We sell student and stage instruments through music shops. Players ask for a concert ukulele that they can play unplugged at home and plug into an amplifier on stage.

1. Volume: 10,000 a year.
2. Concert scale of 380 mm, tuned G4 C4 E4 A4, with frets for at least 14 semitones on each string. Fretted notes within 10 cents.
3. It takes any standard concert string set: plain ends, 0.6 to 0.9 mm thick, nylon or fluorocarbon. The heaviest sets pull 54 N a string, 216 N in all, for years.
4. Strings no more than 2.5 mm above fret 12 at pitch.
5. Tuning by finger and thumb, with no more than 0.1 N m. The pitch holds with nothing to lock.
6. Loud enough unplugged to lead singing in a classroom.
7. Amplifier connection by a 6.35 mm mono plug, pushed in and pulled out with up to 40 N. Volume and tone controls.
8. A built-in electronic tuner that also works without a plug. A seated player must see it and reach the controls.
9. Power from a 9 V 6LR61 block (26.5 x 17.5 x 48.5 mm), changed without tools and without slackening the strings. At least 25 hours of playing on each.
10. It fits our concert bag, 660 x 225 x 95 mm inside, and weighs no more than 750 g with its battery.
11. Kept in heated rooms and damp halls, 30 to 70% relative humidity, it must not crack.

# The design

## What 216 N of string asks for

The pull is steady, so it sizes the neck, its joint, the bridge's glue and the tuners. A 0.9 mm string on a 5.5 mm roller gives 54 N x 3.2 mm = 0.173 N m at its roller.

The bag leaves 660 mm of length. I join the neck to the body at fret 12, 190 mm from the nut. The body is 275 mm long, 199 mm across the lower bout and 74 mm deep. The saddle stands 192 mm behind the joint, 11 mm from the widest part of the top.

## Choices weighed

| Choice | Taken | Alternative | Why it loses |
|---|---|---|---|
| Neck joint | fret 12 | fret 14 | moves the saddle 21 mm toward the neck, 32 mm off the widest part of the top |
| Top | 2 mm plywood | solid wood | over 30 to 70% humidity it would move some 2.5 mm across the bout and could split; plywood's crossed plies hold it |
| Tuning | worm and wheel, 16:1 | friction pegs | a peg on the same roller needs at least 0.17 N m; the limit is 0.1 |
| Pickup | piezo strip under the saddle | magnetic | nylon and fluorocarbon strings give it no signal |
| Battery | box in the side | inside, through the sound hole | the strings are 12.5 mm apart there; the block is 17.5 mm thick |
| Worm's bearings | open hooks, pressed shut | closed eyes | an 8 mm thread and 4.8 mm collars can't pass a 3.35 mm eye |

## A thin top that still holds the bridge

The top has a 53 mm sound hole with a spruce brace on either side of it. A maple plate, 130 x 32 x 2 mm, spreads the bridge's load.

The strings pull 8.8 mm above the top, on a bridge footprint of 99 x 20 mm. Peeling stress at the rear edge is 216 x 8.8 / (99 x 20² / 6) = 0.29 MPa, low for a wood glue joint on bare wood.

The strings break 16 degrees over the saddle. That presses it onto the piezo strip with 216 x sin 16° = 60 N, so the strip needs no clamp.

## Neck, joint and string height

The shaft is thinnest near the nut: 14 mm of mahogany, about 36.6 mm wide and nearly a half ellipse. Leaving out the fretboard's help, the strings bend it with 216 N x 12 mm = 2.6 N m. With I = 5,500 mm⁴ and 8.1 mm to the back, the stress is 3.8 MPa, little for mahogany even for years.

At the body the strings pass 9.2 mm above the top edge of the sides and try to lift the heel away. The lower dowel, 30 mm below that edge, would alone take 216 x 9.2 / 30 = 66 N. Over 14 mm of glued 6 mm dowel that is 0.25 MPa.

The nut carries the strings 0.4 mm above the level of the fret crowns. With the saddle at 8.8 mm, they clear fret 12 by 1.94 mm before the neck and top give. Pressing a string sharpens it, so the saddle stands 2 mm beyond the scale, which flattens fret 12 by 9 cents and fret 16 by 14.

## Tuners that hold by friction

The rollers lie across slots in the head, so wood on the far side of the slot and the tuner plate carry each one on both sides of its string. The wheel has 16 teeth of module 0.6, and the worm a single thread with a lead angle of 4.97 degrees.

The string puts 0.173 N m / 4.8 mm = 36 N along the worm. At a friction of 0.1 the thread takes 36 x 3.45 x tan 11° = 24 N mm and the collar about 7 N mm: 0.03 N m at the button, plus a little for the roller.

The thread alone holds down to a friction of 0.087 x cos 20° = 0.08. The collar's drag brings that to about 0.05. Grease lowers both the effort and this margin.

Each hook's mouth faces the wheel, because the teeth push the worm away from it, into the closed back.

## Two openings in the sides

The controls sit in the bass side's upper bout, which faces up at a seated player. Jack and battery share a box in the treble side's lower bout. Both cases have curved flanges, with screws square to the wall. Plywood blocks 8 mm thick behind the wall give the 12 mm screws 9.5 mm of wood.

The battery stands on end on a foam pad, under a lid with a thumb latch. The plug switches the pickup amplifier on. The key wakes the tuner without a plug.

## Pieces and how they are made

| Pieces | Material | Process | What it asks of the shape |
|---|---|---|---|
| Top, back | plywood | routed, trimmed on the closed body | one thickness |
| Sides | plywood | bent hot, then routed and drilled | no radius under 46 mm |
| Linings | mahogany | strip bent hot | 1.5 mm thick: 1.7% strain at the tightest bend |
| End blocks; braces | mahogany; spruce | sawn, routed | simple sections |
| Bridge plate; screw backings | maple; plywood | routed from sheet | one thickness |
| Neck | mahogany | routed, drilled in a jig | round-ended slots |
| Fretboard, bridge | rosewood | routed, slots sawn | slots as wide as a saw |
| Frets | nickel silver | barbed wire, cut and pressed in | one section |
| Nut, saddle, cases, lid, knobs | ABS | injection moulded | draft, even walls |
| Tuner plate | steel DC01 | stamped, bent, plated | hooks punched open |
| Worm | steel 11SMnPb30 | turned, plated | run-out at both ends of the thread |
| Wheel, roller | brass C360 | turned; hobbed and broached, or milled and drilled | free run-out for the hob |
| Button | zinc | die-cast, drilled, plated, lacquered | one parting plane |
| Dots; label; pad | ABS; card; foam | die-cut | flat |
| Preamp board | FR4 | etched, machine-placed | room round the screws |

Bought: strings, dowels, screws, piezo strip, jack with washer and nut, battery and snap, potentiometers, switch, LEDs, leads and wire clip.

## Order of assembly

1. Glue the sides to both end blocks; add linings and screw backings.
2. Brace the back and top, then close the body.
3. Dowel and glue on the neck, then the fretted fretboard.
4. Varnish with the glue faces masked; glue on nut and bridge.
5. Press each button on its worm, grease the worm, lay it in the open hooks and press them shut. Add wheel, roller and screw, and fix the tuner to the head.
6. Lay in piezo strip and saddle.
7. Screw in the wired jack box, draw its leads and the pickup's to the preamp's opening, plug them in and screw in the preamp.
8. String and tune.

## Check against the brief

1. Volume: to be tested in a pilot run. Pressing the hooks shut, at an estimated 400 N, is calculated and not yet tried.
2. Scale and frets: met, 380 mm and 16 frets. The 10 cents are to be tested: at fret 16 pressing must sharpen the note by at least 4, or the saddle must move forward.
3. String pull: the stresses worked out above are low for neck, dowels and bridge joint. The tuners, the top under the bridge, and creep over years, are to be tested. String sizes: met, as 0.9 mm passes the bridge's 1 mm slits, the nut's 1.1 mm notches and the rollers' 1.5 mm holes; the knots' hold is still to be tried.
4. String height: 1.94 mm unloaded, an estimated 2.1 mm at pitch; to be tested.
5. Tuning effort: met when greased, about 0.03 N m. A dry tuner could miss it, at an estimated 0.13 N m with a friction of 0.3 throughout, so the grease's life must be found and the owner told when to renew it. Holding under vibration is to be tested.
6. Loudness: to be tested. Plywood gives up some response for its stability.
7. Plug and controls: met in fit and force; the preamp's amplifier and controller aren't in the model yet, and its circuit is to be tested. The jack sits off centre, so the two nearer screws take 15 N each of the 40 N, about 0.3 MPa round their threads and little for plywood.
8. Electronic tuner: placed as asked; its function is to be tested, since the controller's firmware is still to be written.
9. Battery: changed by thumb, strings untouched: met in layout, with at least 0.6 mm of play across the block; the latch's force and life remain to be proved. At an estimated 14 mA, a 500 mAh block lasts about 35 hours; to be tested.
10. Bag and mass: met, 598 x 200 x 83 mm in 660 x 225 x 95 mm, and 660 g of the 750 g allowed.
11. Humidity: to be tested. Fret ends stay 0.2 mm inside the board's edge, enough for a board fretted at 50% humidity to dry out to 30%.

Trade-offs I accept: the neck is carved from one billet, which wastes wood. Bridge and fretboard are placed by a jig, without pins. The screw backings can be glued in upside down, so that step needs a check. The moulds of jack box and lid shut off at shallow angles and will need upkeep.

design.py (build123d, millimetres) builds the pieces and their assembly, and ends with product, the parts list, where each made piece names the folder of its shop programs. Its other words: bodies: what moves as one, the first standing still; joins: how the copies of a body hold; joints: a tree, each at 0 in the pose drawn; holds_by: the pair that keeps a setting, or hand, or load; couples: gears, screws, belts and cables; cables: drawn only; order: each copy with the way it comes from, and how far; show: about six seconds of the product at work; yearly: how many are made in a year; spec: the ratings, loads, sizes and flows of such a product; turn: leaves its place by turning. Part 1 of 2:

FILE: design.py
"""Concert ukulele with slotted head, open geared tuners, pickup and electronic tuner."""
from collections import namedtuple
from functools import cache
from math import atan2, cos, degrees, pi, radians, sin, tan

from build123d import *


# Body. x = 0 is the neck joint at fret 12; the bass side is +y.
BASS, TREBLE = 1, -1
DEPTH = 74
PLY = 2
RIM_HEIGHT = DEPTH - 2 * PLY
RIM_ARCS = [(145, -22), (66, -89), (164, -17), (46, 68), (55, -68), (46, -52)]  # radius and turn, from the tail
RIM_EASE = 2  # straight run ahead of each arc
EDGE_R = 1
HOLE_X, HOLE_D = -94.5, 53
NECK_BLOCK_W, NECK_BLOCK_T, TAIL_BLOCK_W, TAIL_BLOCK_T, BLOCK_BEVEL = 48, 22, 40, 12, 5
LINING_T, LINING_H = 1.5, 7  # a plain strip, thin enough to bend hot without kerfs
BRACE_W, BRACE_H, BRACE_TIP, BRACE_SCALLOP = 5, 10, 3, 28
WAIST_BRACE = (-127, 118)  # x and length
UPPER_BRACE, LOWER_BRACE = (-60, 134), (-202, 190)
PATCH_L, PATCH_W = 130, 32  # bridge plate
LABEL_X, LABEL_L, LABEL_W, LABEL_T = -85, 46, 73, 0.3
DOWEL_D, DOWEL_L, DOWEL_Z = 6, 30, (42, 62)
DOWEL_HOLE, DOWEL_CLEAR, DOWEL_DEPTH = DOWEL_D + 0.1, DOWEL_D + 1, 14.5

# Fretboard, nut and bridge
SCALE, FRETS = 380, 16
BOARD_END, BOARD_END_W, BOARD_T = -48, 45, 4.5
NUT_X, NUT_W, NUT_T, NUT_H = SCALE / 2, 36, 5, BOARD_T + 2.2
CROWN_W, CROWN_H, FRET_BEVEL, FRET_INSET = 1.7, 0.8, 20, 0.2
TANG_W, TANG_H, KERF_W, KERF_H = 0.55, 1.4, 0.6, 1.8  # standard fret wire in its 0.6 mm saw cut
FRET_BARB_W, FRET_BARB_Z = 0.8, -0.7
DOT_FRETS, DOT_D, DOT_T = (5, 7, 10, 12), 4, 1
NOTCH_W, NOTCH_Z = 1.1, BOARD_T + CROWN_H + 0.4
SADDLE_X = NUT_X - SCALE - 2  # 2 mm of compensation
SADDLE_L, SADDLE_T, SADDLE_TOP = 61, 3, 8.8
BRIDGE_L, BRIDGE_W, BRIDGE_H, BRIDGE_FRONT = 99, 20, 6.5, 5
BRIDGE_REAR = BRIDGE_FRONT - BRIDGE_W
BLOCK_L, WING_T, REAR_R, FRONT_R = 72, 2.5, 3, 1.5
SLIT_W, SLIT_L, SLIT_R = 1, 5, 2  # the string runs out of its slit over this radius
SLOT_FLOOR, SLOT_PLAY, KNOT_D, KNOT_Z, KNOT_DEPTH = 2, 0.1, 3, 2.6, 6
PIEZO_T, LEAD_Y, LEAD_D = 1.2, 26, 3
NUT_PITCH, SADDLE_PITCH = 9.4, 13.6
PULL = 216  # newtons, all four strings
STRINGS = [(1.5, 0.65), (0.5, 0.9), (-0.5, 0.8), (-1.5, 0.6)]  # G, C, E, A: pitches off the middle, diameter

# Neck and head
HEEL_Z = 10
HEAD_X, HEAD_TILT, HEAD_T, HEAD_FLARE = NUT_X + NUT_T, 13, 20, 3.3
SHOULDER_X, SHOULDER_Y, SHOULDER_R = 217, 25.5, 45
HEAD_TIP, HEAD_CORNER, HEAD_END_R = 131, 125.5, 110  # along the head's face
SLOT_W, SLOT_ENDS = 12.7, ((33, 11.2), (98, 14.9))
RAMP_START, RAMP_SLOPE, RAMP_D = 17, 35, 12  # the strings run down these into the slots
NECK_RIBS = [  # half ellipses that steer the neck's back, four to a stretch: centre (x, z), keel (x, z), half width
    ((-3, 5), (18, 5), 8), ((-3, 35), (18, 25), 8.5), ((-8, 71), (21, 42), 21),  # heel
    ((-2, 78), (29, 50), 22.8), ((4, 85), (37, 58), 24.6), ((40, 77), (48, 57.5), 21.8),  # heel into shaft
    ((70, 77), (70, 58), 21.2), ((105, 77), (105, 58.7), 20.5), ((140, 77), (140, 59.3), 19.8),  # shaft
    ((175, 77), (175, 60), 19.1), ((200, 77), (200, 60.4), 18.6), ((214, 77), (214, 55), 20), ((232, 77), (232, 28), 52)]  # shaft into head
HEAD = Plane(Pos(HEAD_X, 0, DEPTH) * Rot(0, HEAD_TILT, 0))

# Tuners. Their x runs along the head, z out from its edge, on the roller's axis.
ROLLERS_AT, ROLLER_DROP = (46.5, 89.5), 9
MODULE, TEETH, PRESSURE, BACKLASH = 0.6, 16, 20, 0.08
WORM_PITCH_D, WORM_D, WORM_Z = 6.9, 8, 6.2
WORM_X = (MODULE * TEETH + WORM_PITCH_D) / 2
LEAD = pi * MODULE
LEAD_ANGLE = degrees(atan2(LEAD, pi * WORM_PITCH_D))
WORM_ROOT_D = WORM_PITCH_D - 2.5 * MODULE
GROOVE_TIP = 0.45
CREST_L, COLLAR_D, JOURNAL_D, END_PLAY = 5, 4.8, 3.2, 0.2  # the hook's back swells into half of this play as it is shut
SHANK_D, SHANK_L, SHANK_Z = 3.05, 8, -9
PLATE_T, BEND_R, EAR_Y, EAR_R, HOOK_W = 1.5, 0.8, 6.6, 4.5, JOURNAL_D + 0.15
MOUTH_W, LIP_R, HOOK_OPEN = 2.5, 0.7, 12  # each hook is punched so many degrees open, and pressed shut round the worm's neck
HOOK_BACK = [Vector(3.1, -0.9), Vector(3.1, 1.6)]  # the hook bends about these points, from the worm's axis
NECK_IN, NECK_OUT = EAR_Y - PLATE_T - END_PLAY, EAR_Y + END_PLAY  # this neck, at the free end, alone locates the worm endwise
EAR_ROOM = 0.7  # either side of the ear at the button's end: it takes up the scatter of both bends
WIDE_IN, WIDE_OUT = EAR_Y - PLATE_T - EAR_ROOM, EAR_Y + EAR_ROOM
WORM_END = NECK_OUT + 1
BEND_Y = EAR_Y - PLATE_T - BEND_R
PLATE_SCREWS, PLATE_HOLE, PILOT_D, PILOT_DEPTH = (-8.5, 15.3), 2.4, 1.6, 6.8
WHEEL_W, HUB_D, HUB_Z = 3.2, 7.5, PLATE_T + 0.2
WHEEL_TOP = WORM_Z + WHEEL_W / 2
ROLLER_D, ROLLER_L, STRING_HOLE, STRING_Z = 5.5, 23.5, 1.5, -16.5
SPIGOT_D, FLATS, BORE_PLAY, SPIGOT_TOP = 4.6, 3.8, 0.08, WHEEL_TOP - 0.1  # an overtightened screw meets the spigot before the hub pinches the plate
BEARING_D, ROLLER_HOLE, ROLLER_DEPTH = SPIGOT_D + 0.2, 6, 24.2
TAP_D, TAP_DEPTH, TAP_DRILL, TAP_DRILL_DEPTH = 2.5, 6, 2.05, 7.5
STEM_D, STEM_L, BUTTON_W, BUTTON_H, BUTTON_T, BUTTON_EDGE = 5, 7, 19, 13, 5.6, 2.8
SOCKET_D, SOCKET_DEPTH = 3, SHANK_L + 0.5
BUTTON_TURNS = (80, 60, 75, 100)

# Electrics. Each case has z out from the wall and y up.
FLANGE_T, FLANGE_H, CASE_WALL = 2.5, 51, 1.5
CASE_SCREW_Y, CASE_HOLE, CASE_SINK = FLANGE_H / 2 - 4, 2.3, 4.1  # the screws stand two diameters in from the edge
DRAFT, DEEP_DRAFT = 0.5, 1.1
Port = namedtuple("Port", "side at flange opening screws")  # at: along the rim from the tail; screws: either way from there
JACK_PORT = Port(side=TREBLE, at=97, flange=58, opening=(46.6, 36.4), screws=24.5)
PREAMP_PORT = Port(side=BASS, at=304, flange=62, opening=(51, 34), screws=20)
OPENING_R = 3
BACKING_T, BACKING_H, BACKING_Y, BACKING_END = 8, 9, 18.4, 8  # blocks behind the cases' screws
BACKING = Pos(0, BACKING_Y) * Rot(-90, 0, 0)  # the upper block's place behind its case
WIRE_CLIP_AT, WIRE_CLIP_Z, WIRE_CLIP_MOUTH = 245, 50, 0.9
JACK_X, JACK_SEAT, JACK_THREAD = -13, 2.8, 9  # 6.35 mm jack socket, M9 x 0.75 bush
WASHER_T = 0.5
JACK_SHOULDER = JACK_SEAT - FLANGE_T - WASHER_T
BATTERY = (17.5, 26.5, 46)  # 6LR61 block without its studs
BAY_X, BAY_Y, BATTERY_TOP, CLIP_T, PAD_T, PAD_SQUEEZE = 11, -1.6, -5.5, 3.5, 8, 2.5  # the pad still presses a block that is 2 mm shorter
BAY_FLOOR = BATTERY_TOP - BATTERY[2] - PAD_T + PAD_SQUEEZE
BAY = Pos(BAY_X, BAY_Y)  # the lid's sizes count from here
LID_W, LID_L, LID_T = 23, 35, 1.6
SPIGOT_W, SPIGOT_L, SPIGOT_H, LID_RIB, LID_PLAY = 19.7, 28.7, 2, 1.2, 0.15  # the rim that locates the lid in the bay's mouth
LUG_W, LUG_L, LUG_T = 8, 1.8, 1.5
LATCH_W, LATCH_T, LATCH_GAP, LATCH_Y, BARB = 11, 1.2, 1.2, 18.6, 0.9  # LATCH_Y: the tab's outer face
LATCH_BEND = Vector(15.45, -8.4)  # y and z of the middle of the latch's U
PCB_L, PCB_W, PCB_T, PCB_Z = 45, 28, 1.6, -11
PCB_SCREWS = [(x, y) for x in (-19.2, 19.2) for y in (-10.7, 10.7)]
POTS, KEY, KEY_H = [(-11, -1), (11, -1)], (0, -8.5), 17  # the key stands clear of both knobs
LAMPS = [(4.8 * k, 10) for k in range(-3, 4)]  # G, C, E, A, flat, true, sharp
HEADERS = [(-19.8, 0), (19.8, 0)]
SHAFT_D, SHAFT_FLAT, SHAFT_TOP, KNOB_D, KNOB_H, KNOB_Z = 6, 1.5, 20, 11, 8, 3
RIB_R, RIB_GAP, RIB_CRUSH = 0.5, 0.15, 0.1

UP = (Align.CENTER, Align.CENTER, Align.MIN)
DOWN = (Align.CENTER, Align.CENTER, Align.MAX)


def heading(angle):
    return Vector(cos(radians(angle)), sin(radians(angle)))


def lay_rim():
    """The bass side's outer face as runs of (station, length, start point, heading, turn)."""
    runs, station, point, way = [], 0, Vector(), 90
    for radius, turn in RIM_ARCS:
        for length, bend in ((RIM_EASE, 0), (radius * radians(abs(turn)), turn)):
            runs.append((station, length, point, way, bend))
            point += heading(way + bend / 2) * (2 * radius * sin(radians(abs(bend) / 2)) if bend else length)
            station, way = station + length, way + bend
    runs.append((station, point.Y, point, way, 0))
    return [(s, length, p - Vector(point.X, 0), w, bend) for s, length, p, w, bend in runs]


RIM = lay_rim()
RIM_L = RIM[-1][0] + RIM[-1][1]
TAIL_X = RIM[0][2].X
LINING_RUN = (TAIL_BLOCK_W / 2 + 1, RIM_L - NECK_BLOCK_W / 2 - 1)


def rim_at(station, inset=0, side=BASS):
    """Point and heading of the rim, inset toward the inside of the body."""
    start, length, point, way, turn = [run for run in RIM if run[0] <= station][-1]
    gone = station - start
    bend = turn * gone / length
    point += heading(way + bend / 2) * (2 * length / radians(turn) * sin(radians(bend / 2)) if turn else gone)
    point += heading(way + bend - 90) * inset
    return Vector(point.X, side * point.Y), side * (way + bend)


def rim_edges(first, last, inset, side):
    edges = []
    for start, length, _, _, turn in RIM:
        a, b = max(first, start), min(last, start + length)
        if b > a + 1e-6:
            p, m, q = (rim_at(s, inset, side)[0] for s in (a, (a + b) / 2, b))
            edges.append(Edge.make_three_point_arc(p, m, q) if turn else Edge.make_line(p, q))
    return edges


def rim_band(first, last, outer, inner, side):
    """The strip of the plan between two stations and two insets."""
    ends = [Edge.make_line(rim_at(s, outer, side)[0], rim_at(s, inner, side)[0]) for s in (first, last)]
    return Face(Wire(rim_edges(first, last, outer, side) + rim_edges(first, last, inner, side) + ends))


def body_plan(inset=0):
    return Face(Wire(rim_edges(0, RIM_L, inset, BASS) + rim_edges(0, RIM_L, inset, TREBLE))).clean()


def port_plane(port):
    point, way = rim_at(port.at, 0, port.side)
    return Plane(point + Vector(0, 0, DEPTH / 2), -port.side * heading(way), heading(way + 90 * port.side))


def port_screws(port):
    """The seats of a case's four screws: z square to the wall, x away from the case's middle."""
    seats = []
    for way in (-1, 1):
        point, along = rim_at(port.at + way * port.screws, -FLANGE_T, port.side)
        seats += [Plane(point + Vector(0, 0, DEPTH / 2 + y), way * heading(along), heading(along + 90 * port.side)) for y in (-CASE_SCREW_Y, CASE_SCREW_Y)]
    return seats


def case_seats(port):
    """The same seats in the case's coordinates."""
    return [port_plane(port).location.inverse() * seat.location for seat in port_screws(port)]


def backing_seats(port):
    """The two upper seats in the coordinates of the block behind them."""
    return [BACKING.inverse() * seat for seat in case_seats(port) if seat.position.Y > 0]


@cache
def port_body(port, inset):
    """The body's bulk, inset from its wall, in a case's coordinates."""
    return port_plane(port).to_local_coords(Solid.extrude(Pos(0, 0, -DEPTH) * body_plan(inset), (0, 0, 3 * DEPTH)))


def fret_x(n):
    return NUT_X - SCALE * (1 - 2 ** (-n / 12))


def board_half(x):
    return (NUT_W + (BOARD_END_W - NUT_W) * (NUT_X - x) / (NUT_X - BOARD_END)) / 2


def head_half(x):
    return SHOULDER_Y + (x - SHOULDER_X) * tan(radians(HEAD_FLARE))


def tuner_plane(side, along):
    x, _, z = HEAD.from_local_coords((along, 0, -ROLLER_DROP))
    flare = tan(radians(HEAD_FLARE))
    return Plane((x, side * head_half(x), z), (1, side * flare, -tan(radians(HEAD_TILT))), (-flare, side, 0))


DOTS_X = [(fret_x(n) + fret_x(n - 1)) / 2 for n in DOT_FRETS]
TUNER_SEATS = [(BASS, ROLLERS_AT[0]), (BASS, ROLLERS_AT[1]), (TREBLE, ROLLERS_AT[1]), (TREBLE, ROLLERS_AT[0])]
TUNERS = [tuner_plane(*seat) for seat in TUNER_SEATS]
WORMS = [Plane(t.from_local_coords((WORM_X, 0, WORM_Z)), -t.x_dir, -side * t.y_dir) for t, (side, _) in zip(TUNERS, TUNER_SEATS)]
JACK_BOX, PREAMP = port_plane(JACK_PORT), port_plane(PREAMP_PORT)
CASE_SCREWS = port_screws(JACK_PORT) + port_screws(PREAMP_PORT)


# Body

def make_back():
    with BuildPart() as back:
        extrude(body_plan(), PLY, dir=(0, 0, 1))
        fillet(back.edges().group_by(Axis.Z)[-1], EDGE_R)
    return back.part


def make_top():
    with BuildPart() as top:
        add(make_back())
        with Locations((HOLE_X, 0)):
            Hole(HOLE_D / 2)
        with Locations((SADDLE_X, LEAD_Y)):
            Hole(LEAD_D / 2)
    return top.part


def port_window(port):
    with BuildSketch() as window:
        RectangleRounded(*port.opening, OPENING_R)
    return window.sketch


def make_side(port):
    """One bent side with the opening for its case; it stands on the back."""
    with BuildPart() as wall:
        extrude(Pos(0, 0, PLY) * rim_band(0, RIM_L, 0, PLY, port.side), RIM_HEIGHT, dir=(0, 0, 1))
        extrude(port_plane(port) * port_window(port), 12, both=True, mode=Mode.SUBTRACT)
        with Locations(*[Plane.YZ.location * Pos(0, z) for z in DOWEL_Z]):
            Cylinder(DOWEL_CLEAR / 2, 4 * PLY, mode=Mode.SUBTRACT)
        with Locations(*port_screws(port)):
            Cylinder(PILOT_D / 2, 16, mode=Mode.SUBTRACT)
    return wall.part


def backing_plan(port):
    """The arc behind a case, from above: x along the wall, y into the body."""
    reach = port.screws + BACKING_END
    flat = port_plane(port).location * Pos(0, -DEPTH / 2) * Rot(-90, 0, 0)
    return flat.inverse() * rim_band(port.at - reach, port.at + reach, PLY, PLY + BACKING_T, port.side)


def make_backing(port):
    """The curved block inside the wall that takes a case's two upper screws; turned over, it takes the lower ones."""
    with BuildPart() as block:
        extrude(backing_plan(port), BACKING_H, dir=(0, 0, 1))
        with Locations(*backing_seats(port)):
            Cylinder(PILOT_D / 2, 16, align=DOWN, mode=Mode.SUBTRACT)
    return block.part


def make_lining():
    with BuildPart() as lining:
        extrude(rim_band(*LINING_RUN, PLY, PLY + LINING_T, BASS), LINING_H / 2, dir=(0, 0, 1), both=True)
    return lining.part


def block_section(wide, thick):
    """An end block from above: its back on x = 0, its bevelled face toward +x."""
    half = [(0, wide / 2), (thick - BLOCK_BEVEL, wide / 2), (thick, wide / 2 - BLOCK_BEVEL)]
    return [(x, -y) for x, y in half] + half[::-1]


def make_neck_block():
    with BuildPart() as block:
        with BuildSketch():
            Polygon(*block_section(NECK_BLOCK_W, NECK_BLOCK_T), align=None)
        extrude(amount=RIM_HEIGHT)
        with Locations(*[Plane.YZ.location * Pos(0, z - PLY) for z in DOWEL_Z]):
            Cylinder(DOWEL_HOLE / 2, DOWEL_DEPTH, align=UP, mode=Mode.SUBTRACT)
    return block.part


def make_tail_block():
    with BuildPart() as block:
        with BuildSketch():
            Polygon(*block_section(TAIL_BLOCK_W, TAIL_BLOCK_T), align=None)
        extrude(amount=RIM_HEIGHT)
        extrude(Pos(-TAIL_X - PLY, 0) * body_plan(PLY), RIM_HEIGHT, dir=(0, 0, 1), mode=Mode.INTERSECT)
    return block.part


def make_brace(length):
    """A cross brace lying on its side: glue face on y = 0, ends scalloped."""
    with BuildPart() as brace:
        with BuildSketch():
            with BuildLine():
                Polyline((0, 0), (length / 2, 0), (length / 2, BRACE_TIP))
                TangentArc((length / 2, BRACE_TIP), (length / 2 - BRACE_SCALLOP, BRACE_H), tangent=(-1, 0))
                Line((length / 2 - BRACE_SCALLOP, BRACE_H), (0, BRACE_H))
                mirror(about=Plane.YZ)
            make_face()
        extrude(amount=BRACE_W / 2, both=True)
    return brace.part


def make_bridge_plate():
    with BuildPart() as patch:
        with BuildSketch():
            RectangleRounded(PATCH_W, PATCH_L, 10)
            with Locations((-BRIDGE_REAR - BRIDGE_W / 2, LEAD_Y)):
                Circle(LEAD_D / 2, mode=Mode.SUBTRACT)
        extrude(amount=PLY)
    return patch.part


def make_label():
    with BuildPart() as label:
        with BuildSketch():
            RectangleRounded(LABEL_L, LABEL_W, 1)
        extrude(amount=LABEL_T)
    return label.part


# Neck

def neck_plan():
    """Neck and head from above, running on past the head's end."""
    far = HEAD_X + HEAD_TIP + 5
    with BuildSketch() as plan:
        with BuildLine():
            Polyline((0, 0), (0, board_half(0)), (HEAD_X, board_half(HEAD_X)))
            RadiusArc((HEAD_X, board_half(HEAD_X)), (SHOULDER_X, SHOULDER_Y), -SHOULDER_R)
            Polyline((SHOULDER_X, SHOULDER_Y), (far, head_half(far)), (far, 0))
            mirror(about=Plane.XZ)
        make_face()
    return plan.sketch


def head_end():
    """What is cut away beyond the head's pointed end, on the head's face."""
    corner = (HEAD_CORNER, head_half(HEAD_X + HEAD_CORNER) + 1)
    with BuildSketch() as end:
        with BuildLine():
            RadiusArc((HEAD_TIP, 0), corner, HEAD_END_R)
            Polyline(corner, (HEAD_TIP + 20, corner[1]), (HEAD_TIP + 20, 0))
            mirror(about=Plane.XZ)
        make_face()
    return end.sketch


def head_slots():
    with BuildSketch() as slots:
        SlotArc(Edge.make_line(*SLOT_ENDS), SLOT_W)
        mirror(about=Plane.XZ)
    return slots.sketch


def ramp_axis(side):
    """Two points on the axis of the ramp at a slot's near end, in the head's coordinates."""
    (u0, y0), (u1, y1) = SLOT_ENDS
    lift = RAMP_D / 2 / cos(radians(RAMP_SLOPE))
    return [Vector(u, side * (y0 + (y1 - y0) * (u - u0) / (u1 - u0)), lift - (u - RAMP_START) * tan(radians(RAMP_SLOPE))) for u in (RAMP_START, u0 + 4)]


def neck_back():
    """The rounded body that shapes heel and shaft and flares out into the head."""
    net = [[(cx, half, cz), (2 * kx - cx, half, 2 * kz - cz), (2 * kx - cx, -half, 2 * kz - cz), (cx, -half, cz)] for (cx, cz), (kx, kz), half in NECK_RIBS]
    weights = [1, 1 / 3, 1 / 3, 1]  # these make each rib a true half ellipse
    faces = [Face(Wire([Edge.make_bezier(*rib, weights=weights), Edge.make_line(rib[-1], rib[0])])) for rib in (net[0], net[-1])]
    for stretch in (net[k:k + 4] for k in range(0, len(net) - 1, 3)):
        faces += [Face.make_bezier_surface(stretch, [weights] * 4), Face.make_bezier_surface([rib[::3] for rib in stretch])]
    return Solid(Shell(faces))

def make_neck():
    with BuildPart() as waste:
        with Locations((-1, 0, HEEL_Z - 1)):
            Box(NECK_RIBS[-1][0][0] - 1, 80, DEPTH - HEEL_Z + 2, align=(Align.MIN, Align.CENTER, Align.MIN))
        add(neck_back(), mode=Mode.SUBTRACT)
    head = [HEAD.from_local_coords(p) for p in ((HEAD_TIP + 3, 0, 0), (HEAD_TIP + 3, 0, -HEAD_T), (0, 0, -HEAD_T))]
    with BuildPart() as neck:
        with BuildSketch(Plane.XZ):
            Polygon((0, HEEL_Z), (head[-1].X, HEEL_Z), *[(p.X, p.Z) for p in head[::-1]], (HEAD_X, DEPTH), (0, DEPTH), align=None)
        extrude(amount=40, both=True)
        extrude(neck_plan(), DEPTH, dir=(0, 0, 1), mode=Mode.INTERSECT)
        extrude(HEAD * head_end(), 2 * HEAD_T, both=True, mode=Mode.SUBTRACT)
        add(waste.part, mode=Mode.SUBTRACT)
        extrude(HEAD * head_slots(), 2 * HEAD_T, both=True, mode=Mode.SUBTRACT)
        for side in (BASS, TREBLE):
            top, foot = map(HEAD.from_local_coords, ramp_axis(side))
            with Locations(Plane(top, z_dir=foot - top)):
                Cylinder(RAMP_D / 2, (foot - top).length, align=UP, mode=Mode.SUBTRACT)
        with Locations(*TUNERS):
            Cylinder(ROLLER_HOLE / 2, ROLLER_DEPTH, align=DOWN, mode=Mode.SUBTRACT)
            with Locations(*[(x, 0) for x in PLATE_SCREWS]):
                Cylinder(PILOT_D / 2, PILOT_DEPTH, align=DOWN, mode=Mode.SUBTRACT)
        with Locations(*[Plane.YZ.location * Pos(0, z) for z in DOWEL_Z]):
            Cylinder(DOWEL_HOLE / 2, DOWEL_DEPTH, align=UP, mode=Mode.SUBTRACT)
    return neck.part


def make_fretboard():
    with BuildPart() as board:
        with BuildSketch():
            Polygon((BOARD_END, -BOARD_END_W / 2), (NUT_X, -NUT_W / 2), (NUT_X, NUT_W / 2), (BOARD_END, BOARD_END_W / 2), align=None)
        extrude(amount=BOARD_T)
        with Locations(*[(fret_x(n), 0, BOARD_T) for n in range(1, FRETS + 1)]):
            Box(KERF_W, BOARD_END_W, KERF_H, align=DOWN, mode=Mode.SUBTRACT)
        with Locations(*[(x, 0, BOARD_T) for x in DOTS_X]):
            Hole(DOT_D / 2 + 0.05, DOT_T)
    return board.part


def fret_wire():
    """The section of the fret wire: a round crown on a barbed tang."""
    with BuildSketch() as wire:
        with BuildLine():
            ThreePointArc((-CROWN_W / 2, 0), (0, CROWN_H), (CROWN_W / 2, 0))
            Line((CROWN_W / 2, 0), (-CROWN_W / 2, 0))
        make_face()
        Rectangle(TANG_W, TANG_H, align=(Align.CENTER, Align.MAX))
        Polygon((FRET_BARB_W / 2, FRET_BARB_Z), (-FRET_BARB_W / 2, FRET_BARB_Z), (-TANG_W / 2, FRET_BARB_Z - 0.4), (TANG_W / 2, FRET_BARB_Z - 0.4), align=None)
    return wire.sketch


def fret_half(n):
    return board_half(fret_x(n)) - FRET_INSET - TANG_H * tan(radians(FRET_BEVEL))


def make_fret(n):
    """Fret n, along x, with bevelled ends."""
    with BuildPart() as fret:
        extrude(Plane.YZ * fret_wire(), BOARD_END_W, both=True)
        for way in (-1, 1):
            split(bisect_by=Plane((way * fret_half(n), 0, 0), z_dir=(way, 0, tan(radians(FRET_BEVEL)))), keep=Keep.BOTTOM)
    return fret.part


def make_dot():
    with BuildPart() as dot:
        Cylinder(DOT_D / 2, DOT_T, align=UP)
    return dot.part


def make_nut():
    """The nut; its face on x = 0 ends the fretboard."""
    with BuildPart() as nut:
        with BuildSketch():
            Rectangle(NUT_T, NUT_W, align=(Align.MIN, Align.CENTER))
        extrude(amount=NUT_H, taper=DRAFT)
        fillet(nut.faces().sort_by(Axis.Z)[-1].edges().filter_by(Axis.X), 1.5)
        with BuildSketch():  # cored from below
            with Locations((NUT_T / 2, 0)):
                SlotOverall(NUT_W - 4, 1.6, rotation=90)
        extrude(amount=NUT_H - 3, taper=2, mode=Mode.SUBTRACT)
        fillet(nut.edges().filter_by_position(Axis.Z, NUT_H - 3.2, NUT_H - 2.8).filter_by_position(Axis.X, 1, NUT_T - 1), 0.5)
        with BuildSketch(Plane((0, 0, NOTCH_Z), (0, 1, 0), HEAD.x_dir.add(Vector(1, 0, 0)))):  # the notches fall toward the head
            with Locations(*[(k * NUT_PITCH, 1.5) for k, _ in STRINGS]):
                SlotOverall(3, NOTCH_W, rotation=90)
        extrude(amount=2 * NUT_T, both=True, mode=Mode.SUBTRACT)
    return nut.part


def make_bridge():
    """The bridge, about the middle of its saddle."""
    with BuildPart() as bridge:
        with Locations((BRIDGE_REAR + BRIDGE_W / 2, 0)):
            Box(BRIDGE_W, BRIDGE_L, WING_T, align=UP)
            fillet(bridge.edges().filter_by(Axis.X).group_by(Axis.Z)[-1], FRONT_R)
            Box(BRIDGE_W, BLOCK_L, BRIDGE_H, align=UP)
        for end, radius in ((0, REAR_R), (-1, FRONT_R)):
            fillet(bridge.edges().filter_by(Axis.Y).group_by(Axis.Z)[-1].sort_by(Axis.X)[end], radius)
        extrude(Pos(0, 0, SLOT_FLOOR) * saddle_slot(), BRIDGE_H, mode=Mode.SUBTRACT)
        with Locations((0, LEAD_Y)):
            Hole(LEAD_D / 2)
        with BuildSketch(*[Plane.XZ.offset(k * SADDLE_PITCH) for k, _ in STRINGS]):
            with Locations((BRIDGE_REAR, 0)):
                Rectangle(SLIT_L + SLIT_R, BRIDGE_H, align=Align.MIN)
            with Locations((BRIDGE_REAR + SLIT_L, BRIDGE_H)):
                RectangleRounded(BRIDGE_W, 2 * BRIDGE_H, SLIT_R, align=(Align.MIN, Align.MAX), mode=Mode.SUBTRACT)
        extrude(amount=SLIT_W / 2, both=True, mode=Mode.SUBTRACT)
        with Locations(*[(BRIDGE_REAR, k * SADDLE_PITCH, KNOT_Z) for k, _ in STRINGS]):
            Cylinder(KNOT_D / 2, 2 * KNOT_DEPTH, rotation=(0, 90, 0), mode=Mode.SUBTRACT)  # the knot's pocket
    return bridge.part


def saddle_slot():
    with BuildSketch() as slot:
        SlotOverall(SADDLE_L + 2 * SLOT_PLAY, SADDLE_T + SLOT_PLAY, rotation=90)
    return slot.sketch


def make_saddle():
    with BuildPart() as saddle:
        with BuildSketch():
            SlotOverall(SADDLE_L, SADDLE_T, rotation=90)
        extrude(amount=SADDLE_TOP - SLOT_FLOOR - PIEZO_T, taper=DRAFT)
        fillet(saddle.faces().sort_by(Axis.Z)[-1].edges(), 1.2)
    return saddle.part


# Tuners

PLATE_HALF = [  # x, y and corner radius, from the tail end to the wheel's side of the ear, and on from its far side
    [(-14, 0, 0), (-14, 2.4, 1.5), (-9.5, 3.8, 6), (-6.5, 7.5, 1), (0.5, 7.5, 1), (WORM_X - EAR_R - 1.6, 5.6, 1),
     (WORM_X - EAR_R - 1.6, BEND_Y - 0.8, 0.7), (WORM_X - EAR_R, BEND_Y - 0.8, 0.7)],
    [(WORM_X + EAR_R, BEND_Y - 0.8, 0.7), (WORM_X + EAR_R + 1.6, BEND_Y - 0.8, 0.7), (WORM_X + EAR_R + 1.6, 6.5, 0.8),
     (16.5, 6.5, 0.8), (17.5, 3.5, 3), (20.5, 1.8, 1.5), (20.5, 0, 0)]]


def plate_base():
    """The flat of the tuner plate, out to where the ears begin to bend."""
    half = PLATE_HALF[0] + [(WORM_X - EAR_R, BEND_Y, 0), (WORM_X + EAR_R, BEND_Y, 0)] + PLATE_HALF[1]
    corners = [(x, -y, r) for x, y, r in half[1:-1]] + half[-2:0:-1]
    with BuildSketch() as base:
        Polygon(*[corner[:2] for corner in corners], align=None)
        for x, y, radius in corners:
            if radius:
                fillet(base.vertices().sort_by_distance((x, y, 0))[0], radius)
    return base.sketch


def plate_ear(opened):
    """An ear above its bend, about the worm's axis: a hook with its mouth toward the wheel, and its back unbent by an angle."""
    eyes = [Pos()]
    for point in HOOK_BACK:
        eyes.append(eyes[-1] * Pos(point) * Rot(0, 0, -opened / len(HOOK_BACK)) * Pos(-point))
    lower, upper = ([(eye * Pos(x, way * MOUTH_W / 2)).position for x in (0, -2 * EAR_R)] for eye, way in ((eyes[0], -1), (eyes[-1], 1)))
    with BuildSketch() as ear:
        with Locations(*eyes):
            Circle(EAR_R)
        Rectangle(2 * EAR_R, WORM_Z - PLATE_T - BEND_R, align=(Align.CENTER, Align.MAX))
        split(bisect_by=Plane.XZ.offset(WORM_Z - PLATE_T - BEND_R), keep=Keep.BOTTOM)
        with Locations(*eyes):
            Circle(HOOK_W / 2, mode=Mode.SUBTRACT)
        Polygon(*upper, *lower[::-1], align=None, mode=Mode.SUBTRACT)
        fillet(ear.vertices().filter_by_position(Axis.X, -2 * EAR_R, -0.5).filter_by_position(Axis.Y, -MOUTH_W, EAR_R), LIP_R)
    return ear.sketch


def make_tuner_plate(opened=0):
    with BuildPart() as plate:
        with BuildSketch(Plane.YZ.offset(WORM_X)):
            with Locations((BEND_Y, PLATE_T + BEND_R)):
                Circle(PLATE_T + BEND_R)
                Circle(BEND_R, mode=Mode.SUBTRACT)
                Rectangle(EAR_Y, EAR_Y, align=(Align.MIN, Align.MAX), mode=Mode.INTERSECT)
        extrude(amount=EAR_R, both=True)
        ear = Plane((WORM_X, EAR_Y, WORM_Z), (1, 0, 0), (0, -1, 0))
        extrude(ear * plate_ear(opened), PLATE_T, dir=(0, -1, 0))
        mirror(about=Plane.XZ)
        extrude(plate_base(), PLATE_T, dir=(0, 0, 1))
        Hole(BEARING_D / 2)
        with Locations(*[(x, 0) for x in PLATE_SCREWS]):
            Hole(PLATE_HOLE / 2)
    return plate.part


WORM_PROFILE = [  # radius and z, from the free end to the button's end
    (COLLAR_D / 2 - 0.3, WORM_END), (COLLAR_D / 2, WORM_END - 0.3), (COLLAR_D / 2, NECK_OUT), (JOURNAL_D / 2, NECK_OUT),
    (JOURNAL_D / 2, NECK_IN), (COLLAR_D / 2, NECK_IN), (COLLAR_D / 2, (CREST_L + WORM_D - COLLAR_D) / 2), (WORM_D / 2, CREST_L / 2)]
WORM_PROFILE += [(r, -z) for r, z in WORM_PROFILE[:-3:-1]] + [
    (COLLAR_D / 2, -WIDE_IN), (JOURNAL_D / 2, -WIDE_IN), (JOURNAL_D / 2, -WIDE_OUT), (COLLAR_D / 2, -WIDE_OUT),
    (COLLAR_D / 2, SHANK_Z), (SHANK_D / 2, SHANK_Z), (SHANK_D / 2, SHANK_Z - SHANK_L + 0.4), (SHANK_D / 2 - 0.25, SHANK_Z - SHANK_L)]


def make_worm():
    """A single right-handed thread between two necks; the knurled shank takes the button."""
    root, out = WORM_ROOT_D / 2, WORM_D / 2 + 0.2
    mouth = GROOVE_TIP / 2 + (out - root) * tan(radians(PRESSURE))
    with BuildPart() as groove:
        with BuildSketch(Plane.XZ):
            Polygon((root, -GROOVE_TIP / 2), (out, -mouth), (out, mouth), (root, GROOVE_TIP / 2), align=None)
        sweep(path=Edge.make_helix(LEAD, LEAD, root), is_frenet=True)
    with BuildPart() as worm:
        with BuildSketch(Plane.XZ):
            Polygon(*[(0, WORM_END), *WORM_PROFILE, (0, SHANK_Z - SHANK_L)][::-1], align=None)
        revolve(axis=Axis.Z)
        for turn in range(-3, 3):
            add(Pos(0, 0, turn * LEAD) * groove.part, mode=Mode.SUBTRACT)
    return worm.part


def wheel_teeth():
    """The involute outline of the wheel, with a tooth on +x."""
    pitch = MODULE * TEETH / 2
    base, root, tip = pitch * cos(radians(PRESSURE)), pitch - 1.25 * MODULE, pitch + MODULE

    def off_middle(r):
        roll = max((r / base) ** 2 - 1, 0) ** 0.5
        return degrees((LEAD / 2 - BACKLASH) / (2 * pitch) + tan(radians(PRESSURE)) - radians(PRESSURE) - roll + atan2(roll, 1))

    with BuildSketch() as teeth:
        with BuildLine():
            for k in range(TEETH):
                middle = 360 * k / TEETH
                rise, fall = ([heading(middle + way * off_middle(r)) * r for r in (root, pitch, tip)] for way in (-1, 1))
                ThreePointArc(*rise)
                RadiusArc(rise[-1], fall[-1], -tip)
                ThreePointArc(*fall[::-1])
                RadiusArc(fall[0], heading(middle + 360 / TEETH - off_middle(root)) * root, -root)
        make_face()
    return teeth.sketch.face()


def flatted(play=0):
    """The roller's end, with two flats."""
    with BuildSketch() as section:
        Circle((SPIGOT_D + play) / 2)
        Rectangle(2 * SPIGOT_D, FLATS + play, mode=Mode.INTERSECT)
    return section.sketch


def make_wheel():
    twist = degrees(WHEEL_W / 2 * tan(radians(LEAD_ANGLE)) / (MODULE * TEETH / 2))
    teeth = wheel_teeth()
    with BuildPart() as wheel:
        loft([Pos(0, 0, WORM_Z + way * WHEEL_W / 2) * Rot(0, 0, way * twist) * teeth for way in (-1, 1)], ruled=True)
        with Locations((0, 0, HUB_Z)):
            Cylinder(HUB_D / 2, WORM_Z - HUB_Z, align=UP)
        extrude(flatted(BORE_PLAY), WHEEL_TOP + 1, mode=Mode.SUBTRACT)
    return wheel.part


def make_roller():
    with BuildPart() as roller:
        Cylinder(ROLLER_D / 2, ROLLER_L, align=DOWN)
        chamfer(roller.edges().group_by(Axis.Z)[0], 0.4)
        Cylinder(SPIGOT_D / 2, HUB_Z, align=UP)
        extrude(flatted(), SPIGOT_TOP)
        with Locations((0, 0, SPIGOT_TOP)):
            Hole(TAP_D / 2, TAP_DEPTH)
            Hole(TAP_DRILL / 2, TAP_DRILL_DEPTH)
        with Locations((0, 0, STRING_Z)):
            Cylinder(STRING_HOLE / 2, 2 * ROLLER_D, rotation=(90, 0, 0), mode=Mode.SUBTRACT)
    return roller.part


def make_button():
    """A keystone blade on a stem; it hangs from z = 0, and its parting lies in y = 0."""
    w, h = BUTTON_W / 2, BUTTON_H
    half = [(STEM_D / 2 + 0.5, 0), (w - 1, 3), (w, 8.5), (w - 4.5, h)]
    with BuildPart() as button:
        with BuildSketch(Plane.XZ) as blade:
            Polygon(*[(-x, -STEM_L - z) for x, z in half], *[(x, -STEM_L - z) for x, z in half[::-1]], align=None)
            fillet(blade.vertices().filter_by_position(Axis.Z, -1, 1).filter_by(lambda v: v.Y < -STEM_L - 1), 2.5)
        extrude(amount=BUTTON_T / 2 + 0.2, taper=4)
        mirror(about=Plane.XZ)
        with BuildSketch():
            with BuildLine():
                ThreePointArc((-w - 0.2, BUTTON_EDGE / 2), (0, BUTTON_T / 2), (w + 0.2, BUTTON_EDGE / 2))
                Polyline((w + 0.2, BUTTON_EDGE / 2), (w + 0.2, -BUTTON_EDGE / 2))
                ThreePointArc((w + 0.2, -BUTTON_EDGE / 2), (0, -BUTTON_T / 2), (-w - 0.2, -BUTTON_EDGE / 2))
                Polyline((-w - 0.2, -BUTTON_EDGE / 2), (-w - 0.2, BUTTON_EDGE / 2))
            make_face()
        extrude(amount=STEM_L + h + 1, both=True, mode=Mode.INTERSECT)
        Cylinder(STEM_D / 2, STEM_L + 1, align=DOWN)
        Hole(SOCKET_D / 2, SOCKET_DEPTH)
    return button.part


# Electrics

def flange(port):
    """A case's curved flange; its four countersunk holes stand square to it."""
    with BuildPart() as plate:
        with BuildSketch(Plane.XY.offset(-14)):
            RectangleRounded(port.flange, FLANGE_H, 4)
        extrude(amount=20)
        add(port_body(port, -FLANGE_T), mode=Mode.INTERSECT)
        fillet(plate.faces().filter_by(lambda f: f.normal_at().Z > 0.5).edges().filter_by(lambda e: abs(e.center().Y) > FLANGE_H / 2 - 5 or abs(e.center().X) > port.flange / 2 - 1), 1)
        add(port_body(port, 0), mode=Mode.SUBTRACT)
        with Locations(*case_seats(port)):
            CounterSinkHole(CASE_HOLE / 2, CASE_SINK / 2, 6, 90)
    return plate.part


def bay_room():
    """The battery's bay, with a pocket at one end for the lid's latch."""
    with BuildPart() as room:
        with BuildSketch(BAY * Pos(0, 0, BAY_FLOOR)):
            RectangleRounded(BATTERY[0] + 0.4, BATTERY[1] + 0.4, 0.8)
        extrude(amount=5 - BAY_FLOOR, taper=-DEEP_DRAFT)
        fillet(room.faces().sort_by(Axis.Z)[0].edges(), 0.5)
        with BuildSketch(BAY * Pos(0, LATCH_Y - 0.1, LATCH_BEND.Y - 3)):
            RectangleRounded(LATCH_W + 1.2, 8, 0.5, align=(Align.CENTER, Align.MAX))
        extrude(amount=16, taper=-DEEP_DRAFT)
    return room.part


def make_jack_box():
    with BuildPart() as box:
        with BuildSketch(BAY * Pos(0, 0, BAY_FLOOR - CASE_WALL)):
            RectangleRounded(BATTERY[0] + 3.3, BATTERY[1] + 3.3, 2)
        extrude(amount=CASE_WALL - BAY_FLOOR + 2, taper=-DEEP_DRAFT)
        with BuildSketch(BAY * Pos(0, 1 - BATTERY[1] / 2, BAY_FLOOR - CASE_WALL)):  # a slot in the end wall takes the lid's lug and the battery's leads
            Rectangle(LUG_W + 3.2, 8, align=(Align.CENTER, Align.MAX))
        extrude(amount=CASE_WALL - BAY_FLOOR + 2, taper=DEEP_DRAFT, mode=Mode.SUBTRACT)
        add(port_body(JACK_PORT, 0), mode=Mode.INTERSECT)
        with BuildPart():  # the jack's seat
            with Locations((JACK_X, 0, JACK_SEAT)):
                Cone(9.5, 8.5, 8, align=DOWN)
            add(port_body(JACK_PORT, -1), mode=Mode.SUBTRACT)
        add(flange(JACK_PORT))
        add(bay_room(), mode=Mode.SUBTRACT)
        with Locations((JACK_X, 0, JACK_SEAT - FLANGE_T)):
            Cone(7.2, 7, 6, align=DOWN, mode=Mode.SUBTRACT)
            Cylinder(JACK_THREAD / 2 + 0.15, 8, mode=Mode.SUBTRACT)
    return box.part


def latch_band():
    """The drafted width of the latch."""
    with BuildPart() as band:
        with BuildSketch(BAY * Pos(0, 0, LATCH_BEND.Y - 2)):
            Rectangle(LATCH_W, 2 * LID_L)
        extrude(amount=16, taper=-1)
    return band.part


def lid_latch():
    """A U-shaped spring. Its outer leg ends in the tab and carries a square barb with a ramp below."""
    (y, z), inner, outer = (LATCH_BEND.X, LATCH_BEND.Y), LATCH_GAP / 2, LATCH_GAP / 2 + LATCH_T
    with BuildPart() as latch:
        with BuildSketch(BAY * Plane.YZ.location):
            with BuildLine():
                Polyline((y - inner, z), (y - inner - 0.2, 5), (y - outer - 0.2, 5), (y - outer, z))
                Polyline((y + inner, z), (LATCH_Y - 1.4, -2.5), (LATCH_Y - 1.3, 5), (LATCH_Y - 0.1, 5), (LATCH_Y, -2.5), (y + outer, z))
                for radius in (inner, outer):
                    CenterArc((y, z), radius, 180, 180)
            make_face()
        extrude(amount=LATCH_W, both=True)
        with BuildPart():
            with BuildSketch(BAY * Plane.YZ.location):
                Polygon((y + outer, z + 1), (LATCH_Y + BARB, -2.9), (LATCH_Y + BARB, 0), (LATCH_Y - 0.5, 0), align=None)
            extrude(amount=LATCH_W, both=True)
            add(port_body(JACK_PORT, LID_PLAY), mode=Mode.INTERSECT)
        add(latch_band(), mode=Mode.INTERSECT)
    return latch.part


def lid_lug():
    """A stiff toe that reaches under the flange."""
    end = -SPIGOT_L / 2
    with BuildPart() as lug:
        with BuildSketch(BAY * Pos(0, end + 0.5, -4)):
            Rectangle(LUG_W, LUG_L + 0.5, align=(Align.CENTER, Align.MAX))
        extrude(amount=4)
        add(port_body(JACK_PORT, LID_PLAY), mode=Mode.INTERSECT)
        with BuildSketch(BAY * Plane.YZ.location):
            Polygon((end, -4), (end + 0.7, -4), (end + 2, 5), (end + 0.15, 5), align=None)
        extrude(amount=LUG_W / 2, both=True)
        add(port_body(JACK_PORT, LID_PLAY + LUG_T), mode=Mode.SUBTRACT)
    return lug.part

def make_battery_lid():
    """Hooked in by its lug and swung shut. The spigot takes every sideways push, and a rib holds the battery down.
    The tab lies flush between two guards: a thumbnail draws it back, and the pad lifts the lid."""
    with BuildPart() as lid:
        with BuildSketch(BAY * Pos(0, -SPIGOT_L / 2, -2)):
            RectangleRounded(LID_W, LID_L, 1.5, align=(Align.CENTER, Align.MIN))
            with Locations((0, SPIGOT_L / 2 + LATCH_BEND.X - LATCH_GAP)):
                Rectangle(LATCH_W + 2.4, LID_L, align=(Align.CENTER, Align.MIN), mode=Mode.SUBTRACT)
        extrude(amount=8, taper=1)
        add(port_body(JACK_PORT, -FLANGE_T), mode=Mode.SUBTRACT)
        with BuildPart():
            with BuildSketch(BAY * Pos(0, 0, -4)):
                RectangleRounded(SPIGOT_W, SPIGOT_L - 0.2, 1.9)
                RectangleRounded(SPIGOT_W - 2 * LID_RIB, SPIGOT_L - 0.2 - 2 * LID_RIB, 0.7, mode=Mode.SUBTRACT)
            extrude(amount=10)
            add(port_body(JACK_PORT, SPIGOT_H - FLANGE_T), mode=Mode.SUBTRACT)
        with BuildSketch(BAY * Pos(0, 0, BATTERY_TOP + CLIP_T)):
            Rectangle(1, 16)
        extrude(amount=6, taper=-1)
        add([lid_lug(), lid_latch()])
        add(port_body(JACK_PORT, -FLANGE_T - LID_T), mode=Mode.INTERSECT)
    return lid.part


def make_battery_pad():
    with BuildPart() as pad:
        with BuildSketch():
            RectangleRounded(BATTERY[0] - 1, BATTERY[1] - 1, 2)
        extrude(amount=PAD_T)
    return pad.part


def make_preamp_case():
    skirt = PCB_Z - PCB_T - 4
    with BuildPart() as case:
        with BuildSketch(Plane.XY.offset(skirt)):
            RectangleRounded(PCB_L + 1.6 + 2 * CASE_WALL, PCB_W + 1.6 + 2 * CASE_WALL, 1 + CASE_WALL)
        extrude(amount=1 - skirt, taper=-DRAFT)
        with BuildSketch(Plane.XY.offset(skirt)):
            RectangleRounded(PCB_L + 1.6, PCB_W + 1.6, 1)
        extrude(amount=1 - skirt, taper=DRAFT, mode=Mode.SUBTRACT)
        with Locations(*[(x, y, PCB_Z) for x, y in PCB_SCREWS]):
            Cone(2.3, 2.45, -PCB_Z, align=UP)
            Cone(0.92, 0.8, -PCB_Z, align=UP, mode=Mode.SUBTRACT)
        add(port_body(PREAMP_PORT, 0), mode=Mode.INTERSECT)
        add(flange(PREAMP_PORT))
        for places, d in ((POTS, SHAFT_D + 0.8), ([KEY], 4.4), (LAMPS, 3.4)):
            with Locations(*places):
                Cylinder(d / 2, 8, mode=Mode.SUBTRACT)
    return case.part


def make_preamp_board():
    with BuildPart() as board:
        with BuildSketch():
            Rectangle(PCB_L, PCB_W)
            with Locations(*PCB_SCREWS):
                Circle(1.2, mode=Mode.SUBTRACT)
            with Locations(*[(x + lug, y - 0.5) for x, y in POTS for lug in (-4.4, 4.4)]):
                SlotOverall(2.1, 1.8, rotation=90, mode=Mode.SUBTRACT)
        extrude(amount=PCB_T)
    return board.part


def shaft_section(more=0):
    """The 6 mm flatted shaft of a potentiometer."""
    with BuildSketch() as section:
        Circle((SHAFT_D + more) / 2)
        split(bisect_by=Plane.XZ.offset(SHAFT_FLAT + more / 2), keep=Keep.BOTTOM)
    return section.sketch


def make_knob():
    with BuildPart() as knob:
        Cone(KNOB_D / 2, KNOB_D / 2 - 0.4, KNOB_H, align=UP)
        fillet(knob.edges().group_by(Axis.Z)[-1], 0.8)
        with Locations((0, 0, 1.5)):
            with PolarLocations(KNOB_D / 2 + 0.3, 12, start_angle=15):
                Cone(0.8, 1.2, KNOB_H, align=UP, mode=Mode.SUBTRACT)
        with Locations((0, KNOB_D / 4, KNOB_H)):
            Box(0.8, KNOB_D / 4, 0.6, mode=Mode.SUBTRACT)  # pointer
        with BuildSketch():  # three ribs crush on the shaft
            add(shaft_section(2 * RIB_GAP))
            with PolarLocations(SHAFT_D / 2 - RIB_CRUSH + RIB_R, 2, start_angle=30, angular_range=240):
                Circle(RIB_R, mode=Mode.SUBTRACT)
            with Locations((0, RIB_CRUSH - SHAFT_FLAT - RIB_R)):
                Circle(RIB_R, mode=Mode.SUBTRACT)
        extrude(amount=SHAFT_TOP + PCB_Z - KNOB_Z, mode=Mode.SUBTRACT)
    return knob.part


# Bought parts

def turned(*profile):
    """A round part from its (radius, z) outline."""
    with BuildPart() as part:
        with BuildSketch(Plane.XZ):
            Polygon(*profile, align=None)
        revolve(axis=Axis.Z)
    return part.part


def recessed(screw, top, size):
    with BuildPart() as part:
        add(screw)
        with Locations((0, 0, top)):
            Box(size, size / 4, size * 0.7, mode=Mode.SUBTRACT)
            Box(size / 4, size, size * 0.7, mode=Mode.SUBTRACT)
    return part.part


def make_wheel_screw():
    return recessed(turned((0, -5), (0.95, -5), (1.25, -4.7), (1.25, 0), (2.5, 0), (2.5, 0.9), (2.15, 1.6), (1.45, 2.1), (0, 2.1)), 2.1, 2.6)


def make_tapping_screw():
    return recessed(turned((0, -8), (0.2, -8), (1.1, -6.25), (1.1, 0), (2.1, 0), (2.1, 1), (1.85, 1.5), (1.4, 1.8), (0, 1.8)), 1.8, 2.2)


def make_case_screw():
    return recessed(turned((0, -12), (0.1, -12), (1, -9.6), (1, -1), (2, 0), (0, 0)), 0, 2)


def make_dowel():
    r = DOWEL_D / 2
    return turned((0, 0), (r - 0.8, 0), (r, 0.8), (r, DOWEL_L - 0.8), (r - 0.8, DOWEL_L), (0, DOWEL_L))


def make_piezo():
    with BuildPart() as piezo:
        Box(SADDLE_T - 0.2, SADDLE_L - 3, PIEZO_T, align=UP)
        with Locations((0, LEAD_Y)):
            Cylinder(1.1, 9, align=DOWN)
    return piezo.part


JACK_LUGS = [heading(a) * 5 + Vector(0, 0, -24) for a in (90, 210, 330)]  # tip, ring, sleeve


def make_jack():
    """z = 0 is the shoulder; the bore takes a 6.35 mm plug."""
    with BuildPart() as jack:
        Cylinder(6.5, 21, align=DOWN)
        Cylinder(JACK_THREAD / 2, 5.5, align=UP)
        Hole(6.4 / 2)
        with Locations(*JACK_LUGS):
            Box(2, 0.5, 3, align=UP)
    return jack.part


def make_jack_washer():
    r = JACK_THREAD / 2 + 0.1
    return turned((r, 0), (6.5, 0), (6.5, WASHER_T), (r, WASHER_T))


def make_jack_nut():
    with BuildPart() as nut:
        with BuildSketch():
            RegularPolygon(5.5, 6, major_radius=False)
            Circle(JACK_THREAD / 2, mode=Mode.SUBTRACT)
        extrude(amount=2)
    return nut.part


def battery_studs():
    with BuildPart() as studs:
        with Locations((0, -6.35), (0, 6.35)):
            Cylinder(3, 2.5, align=UP)
    return studs.part


def make_battery():
    with BuildPart() as battery:
        Box(*BATTERY, align=DOWN)
        fillet(battery.edges().filter_by(Axis.Z), 2)
        add(battery_studs())
    return battery.part


def make_battery_clip():
    with BuildPart() as clip:
        with BuildSketch():
            SlotOverall(24, 12, rotation=90)
        extrude(amount=CLIP_T)
        add(battery_studs(), mode=Mode.SUBTRACT)
    return clip.part


def make_wire_clip():
    """A pad with a springy hook: the leads snap in from above, after they are plugged in."""
    with BuildPart() as clip:
        extrude(rim_band(WIRE_CLIP_AT - 5, WIRE_CLIP_AT + 5, PLY, PLY + 5, BASS), 6, dir=(0, 0, 1), both=True)
        extrude(rim_band(WIRE_CLIP_AT - 6, WIRE_CLIP_AT + 6, PLY + 1.5, PLY + 4, BASS), 4, dir=(0, 0, 1), both=True, mode=Mode.SUBTRACT)
        extrude(rim_band(WIRE_CLIP_AT - 6, WIRE_CLIP_AT + 6, PLY + 1.5, PLY + 1.5 + WIRE_CLIP_MOUTH, BASS), 6, dir=(0, 0, 1), mode=Mode.SUBTRACT)
    return clip.part


def make_pot():
    with BuildPart() as pot:
        Box(9.8, 11, 6.8, align=UP)
        with Locations((0, 0, 6.8)):
            Hole(SHAFT_D / 2 + 0.05, 4)
    return pot.part


def make_pot_shaft():
    with BuildPart() as shaft:
        with Locations((0, 0, 2.8)):
            Cylinder(SHAFT_D / 2, 10, align=UP)
        extrude(Pos(0, 0, 2.8) * shaft_section(), SHAFT_TOP - 2.8)
    return shaft.part


def make_switch():
    with BuildPart() as switch:
        Box(6, 6, 3.5, align=UP)
        with Locations((0, 0, 3.5)):
            Hole(1.8, 2)
    return switch.part


def make_switch_key():
    return turned((0, 1.75), (1.75, 1.75), (1.75, KEY_H - 0.4), (1.35, KEY_H), (0, KEY_H))


def make_lamp():
    return turned((0, 0), (2, 0), (2, 7.5), (1.5, 7.5), (1.5, 11), (1.1, 12), (0, 12.5))


def run(*points):
    """A cable of the frame that flows through the points."""
    points = [Vector(p) for p in points]
    ways = [(b - p).normalized() + (p - a).normalized() for a, p, b in zip(points, points[1:], points[2:])]
    return [["frame", p, w.normalized()] for p, w in zip(points, [points[1] - points[0], *ways, points[-1] - points[-2]])]


def string(n):
    """From its knot in the bridge over saddle and nut, twice round its roller and into the cross hole."""
    (k, d), tuner, side = STRINGS[n], TUNERS[n], TUNER_SEATS[n][0]
    y, r, slit = k * SADDLE_PITCH, (ROLLER_D + d) / 2, SADDLE_X + BRIDGE_REAR + SLIT_L - d / 2
    coil = [tuner.from_local_coords((r * sin(q * pi / 2), -side * r * cos(q * pi / 2), STRING_Z + 1.1 * (10 - q) / 4)) for q in range(11)]
    turn = Vector(slit + d / 2 + SLIT_R, y, DEPTH + BRIDGE_H - SLIT_R)
    lip = [turn + Vector(-cos(radians(a)), 0, sin(radians(a))) * (SLIT_R + d / 2) for a in (0, 36, 72)]
    bends = [lip[-1], Vector(SADDLE_X, y, DEPTH + SADDLE_TOP + d / 2),
             Vector(NUT_X, k * NUT_PITCH, DEPTH + NOTCH_Z + d / 2), Vector(HEAD_X, k * NUT_PITCH, DEPTH + NOTCH_Z - 0.5 + d / 2), coil[0]]
    knot = [(slit - 2 + q / 3, y + 0.9 * sin(q * pi / 2), DEPTH + KNOT_Z + 0.9 * cos(q * pi / 2)) for q in range(-1, 3)]
    tail = [tuner.from_local_coords((0, side * across, STRING_Z)) for across in (r - 1.5, -r - 2)]
    through = run(*knot, (slit, y, DEPTH + KNOT_Z + 1), *lip)[:-1]
    for a, b in zip(bends, bends[1:]):
        way = (b - a).normalized()
        through += [["frame", a + way * 0.3, way], ["frame", b - way * 0.3, way]]
    wound = run(*coil, *tail)
    return {"d": d, "finish": "white nylon", "through": through + wound[1:4] + [[f"roller {n + 1}", p, way] for _, p, way in wound[4:]]}


def wire(colour, *points, d=1.2):
    return {"d": d, "finish": f"{colour} plastic", "through": run(*points)}


def header_pin(header, pin):
    """The first points of a wire that leaves the board's back."""
    x, y = HEADERS[header]
    return [PREAMP.from_local_coords((x, y + 2 * pin, PCB_Z - PCB_T - back)) for back in (0, 9)]


def jack_lug(n):
    return [JACK_BOX.from_local_coords(JACK_LUGS[n] + Vector(JACK_X, 0, JACK_SHOULDER - back)) for back in (8, 0)]


def clip_lead(way):
    """From the battery clip's end, under the lid's lug and out through the slot in the bay's wall."""
    return [JACK_BOX.from_local_coords((BAY_X - 1.5 + 0.7 * way, BAY_Y + y, BATTERY_TOP + z)) for y, z in ((-11.5, 1.2), (-13.5, 1.1), (-15, -1.5), (-15.4, -9), (-18.5, -20))]


def harness(lane):
    """The way of a wire through the clip at the waist, from the preamp's side."""
    return [rim_at(WIRE_CLIP_AT + along, PLY + inset)[0] + Vector(0, 0, WIRE_CLIP_Z + 1.3 * lane) for along, inset in ((22, 16), (5, 2.75), (-5, 2.75), (-45, 25))]


PIEZO_END = Vector(SADDLE_X, LEAD_Y, DEPTH + SLOT_FLOOR - 9)
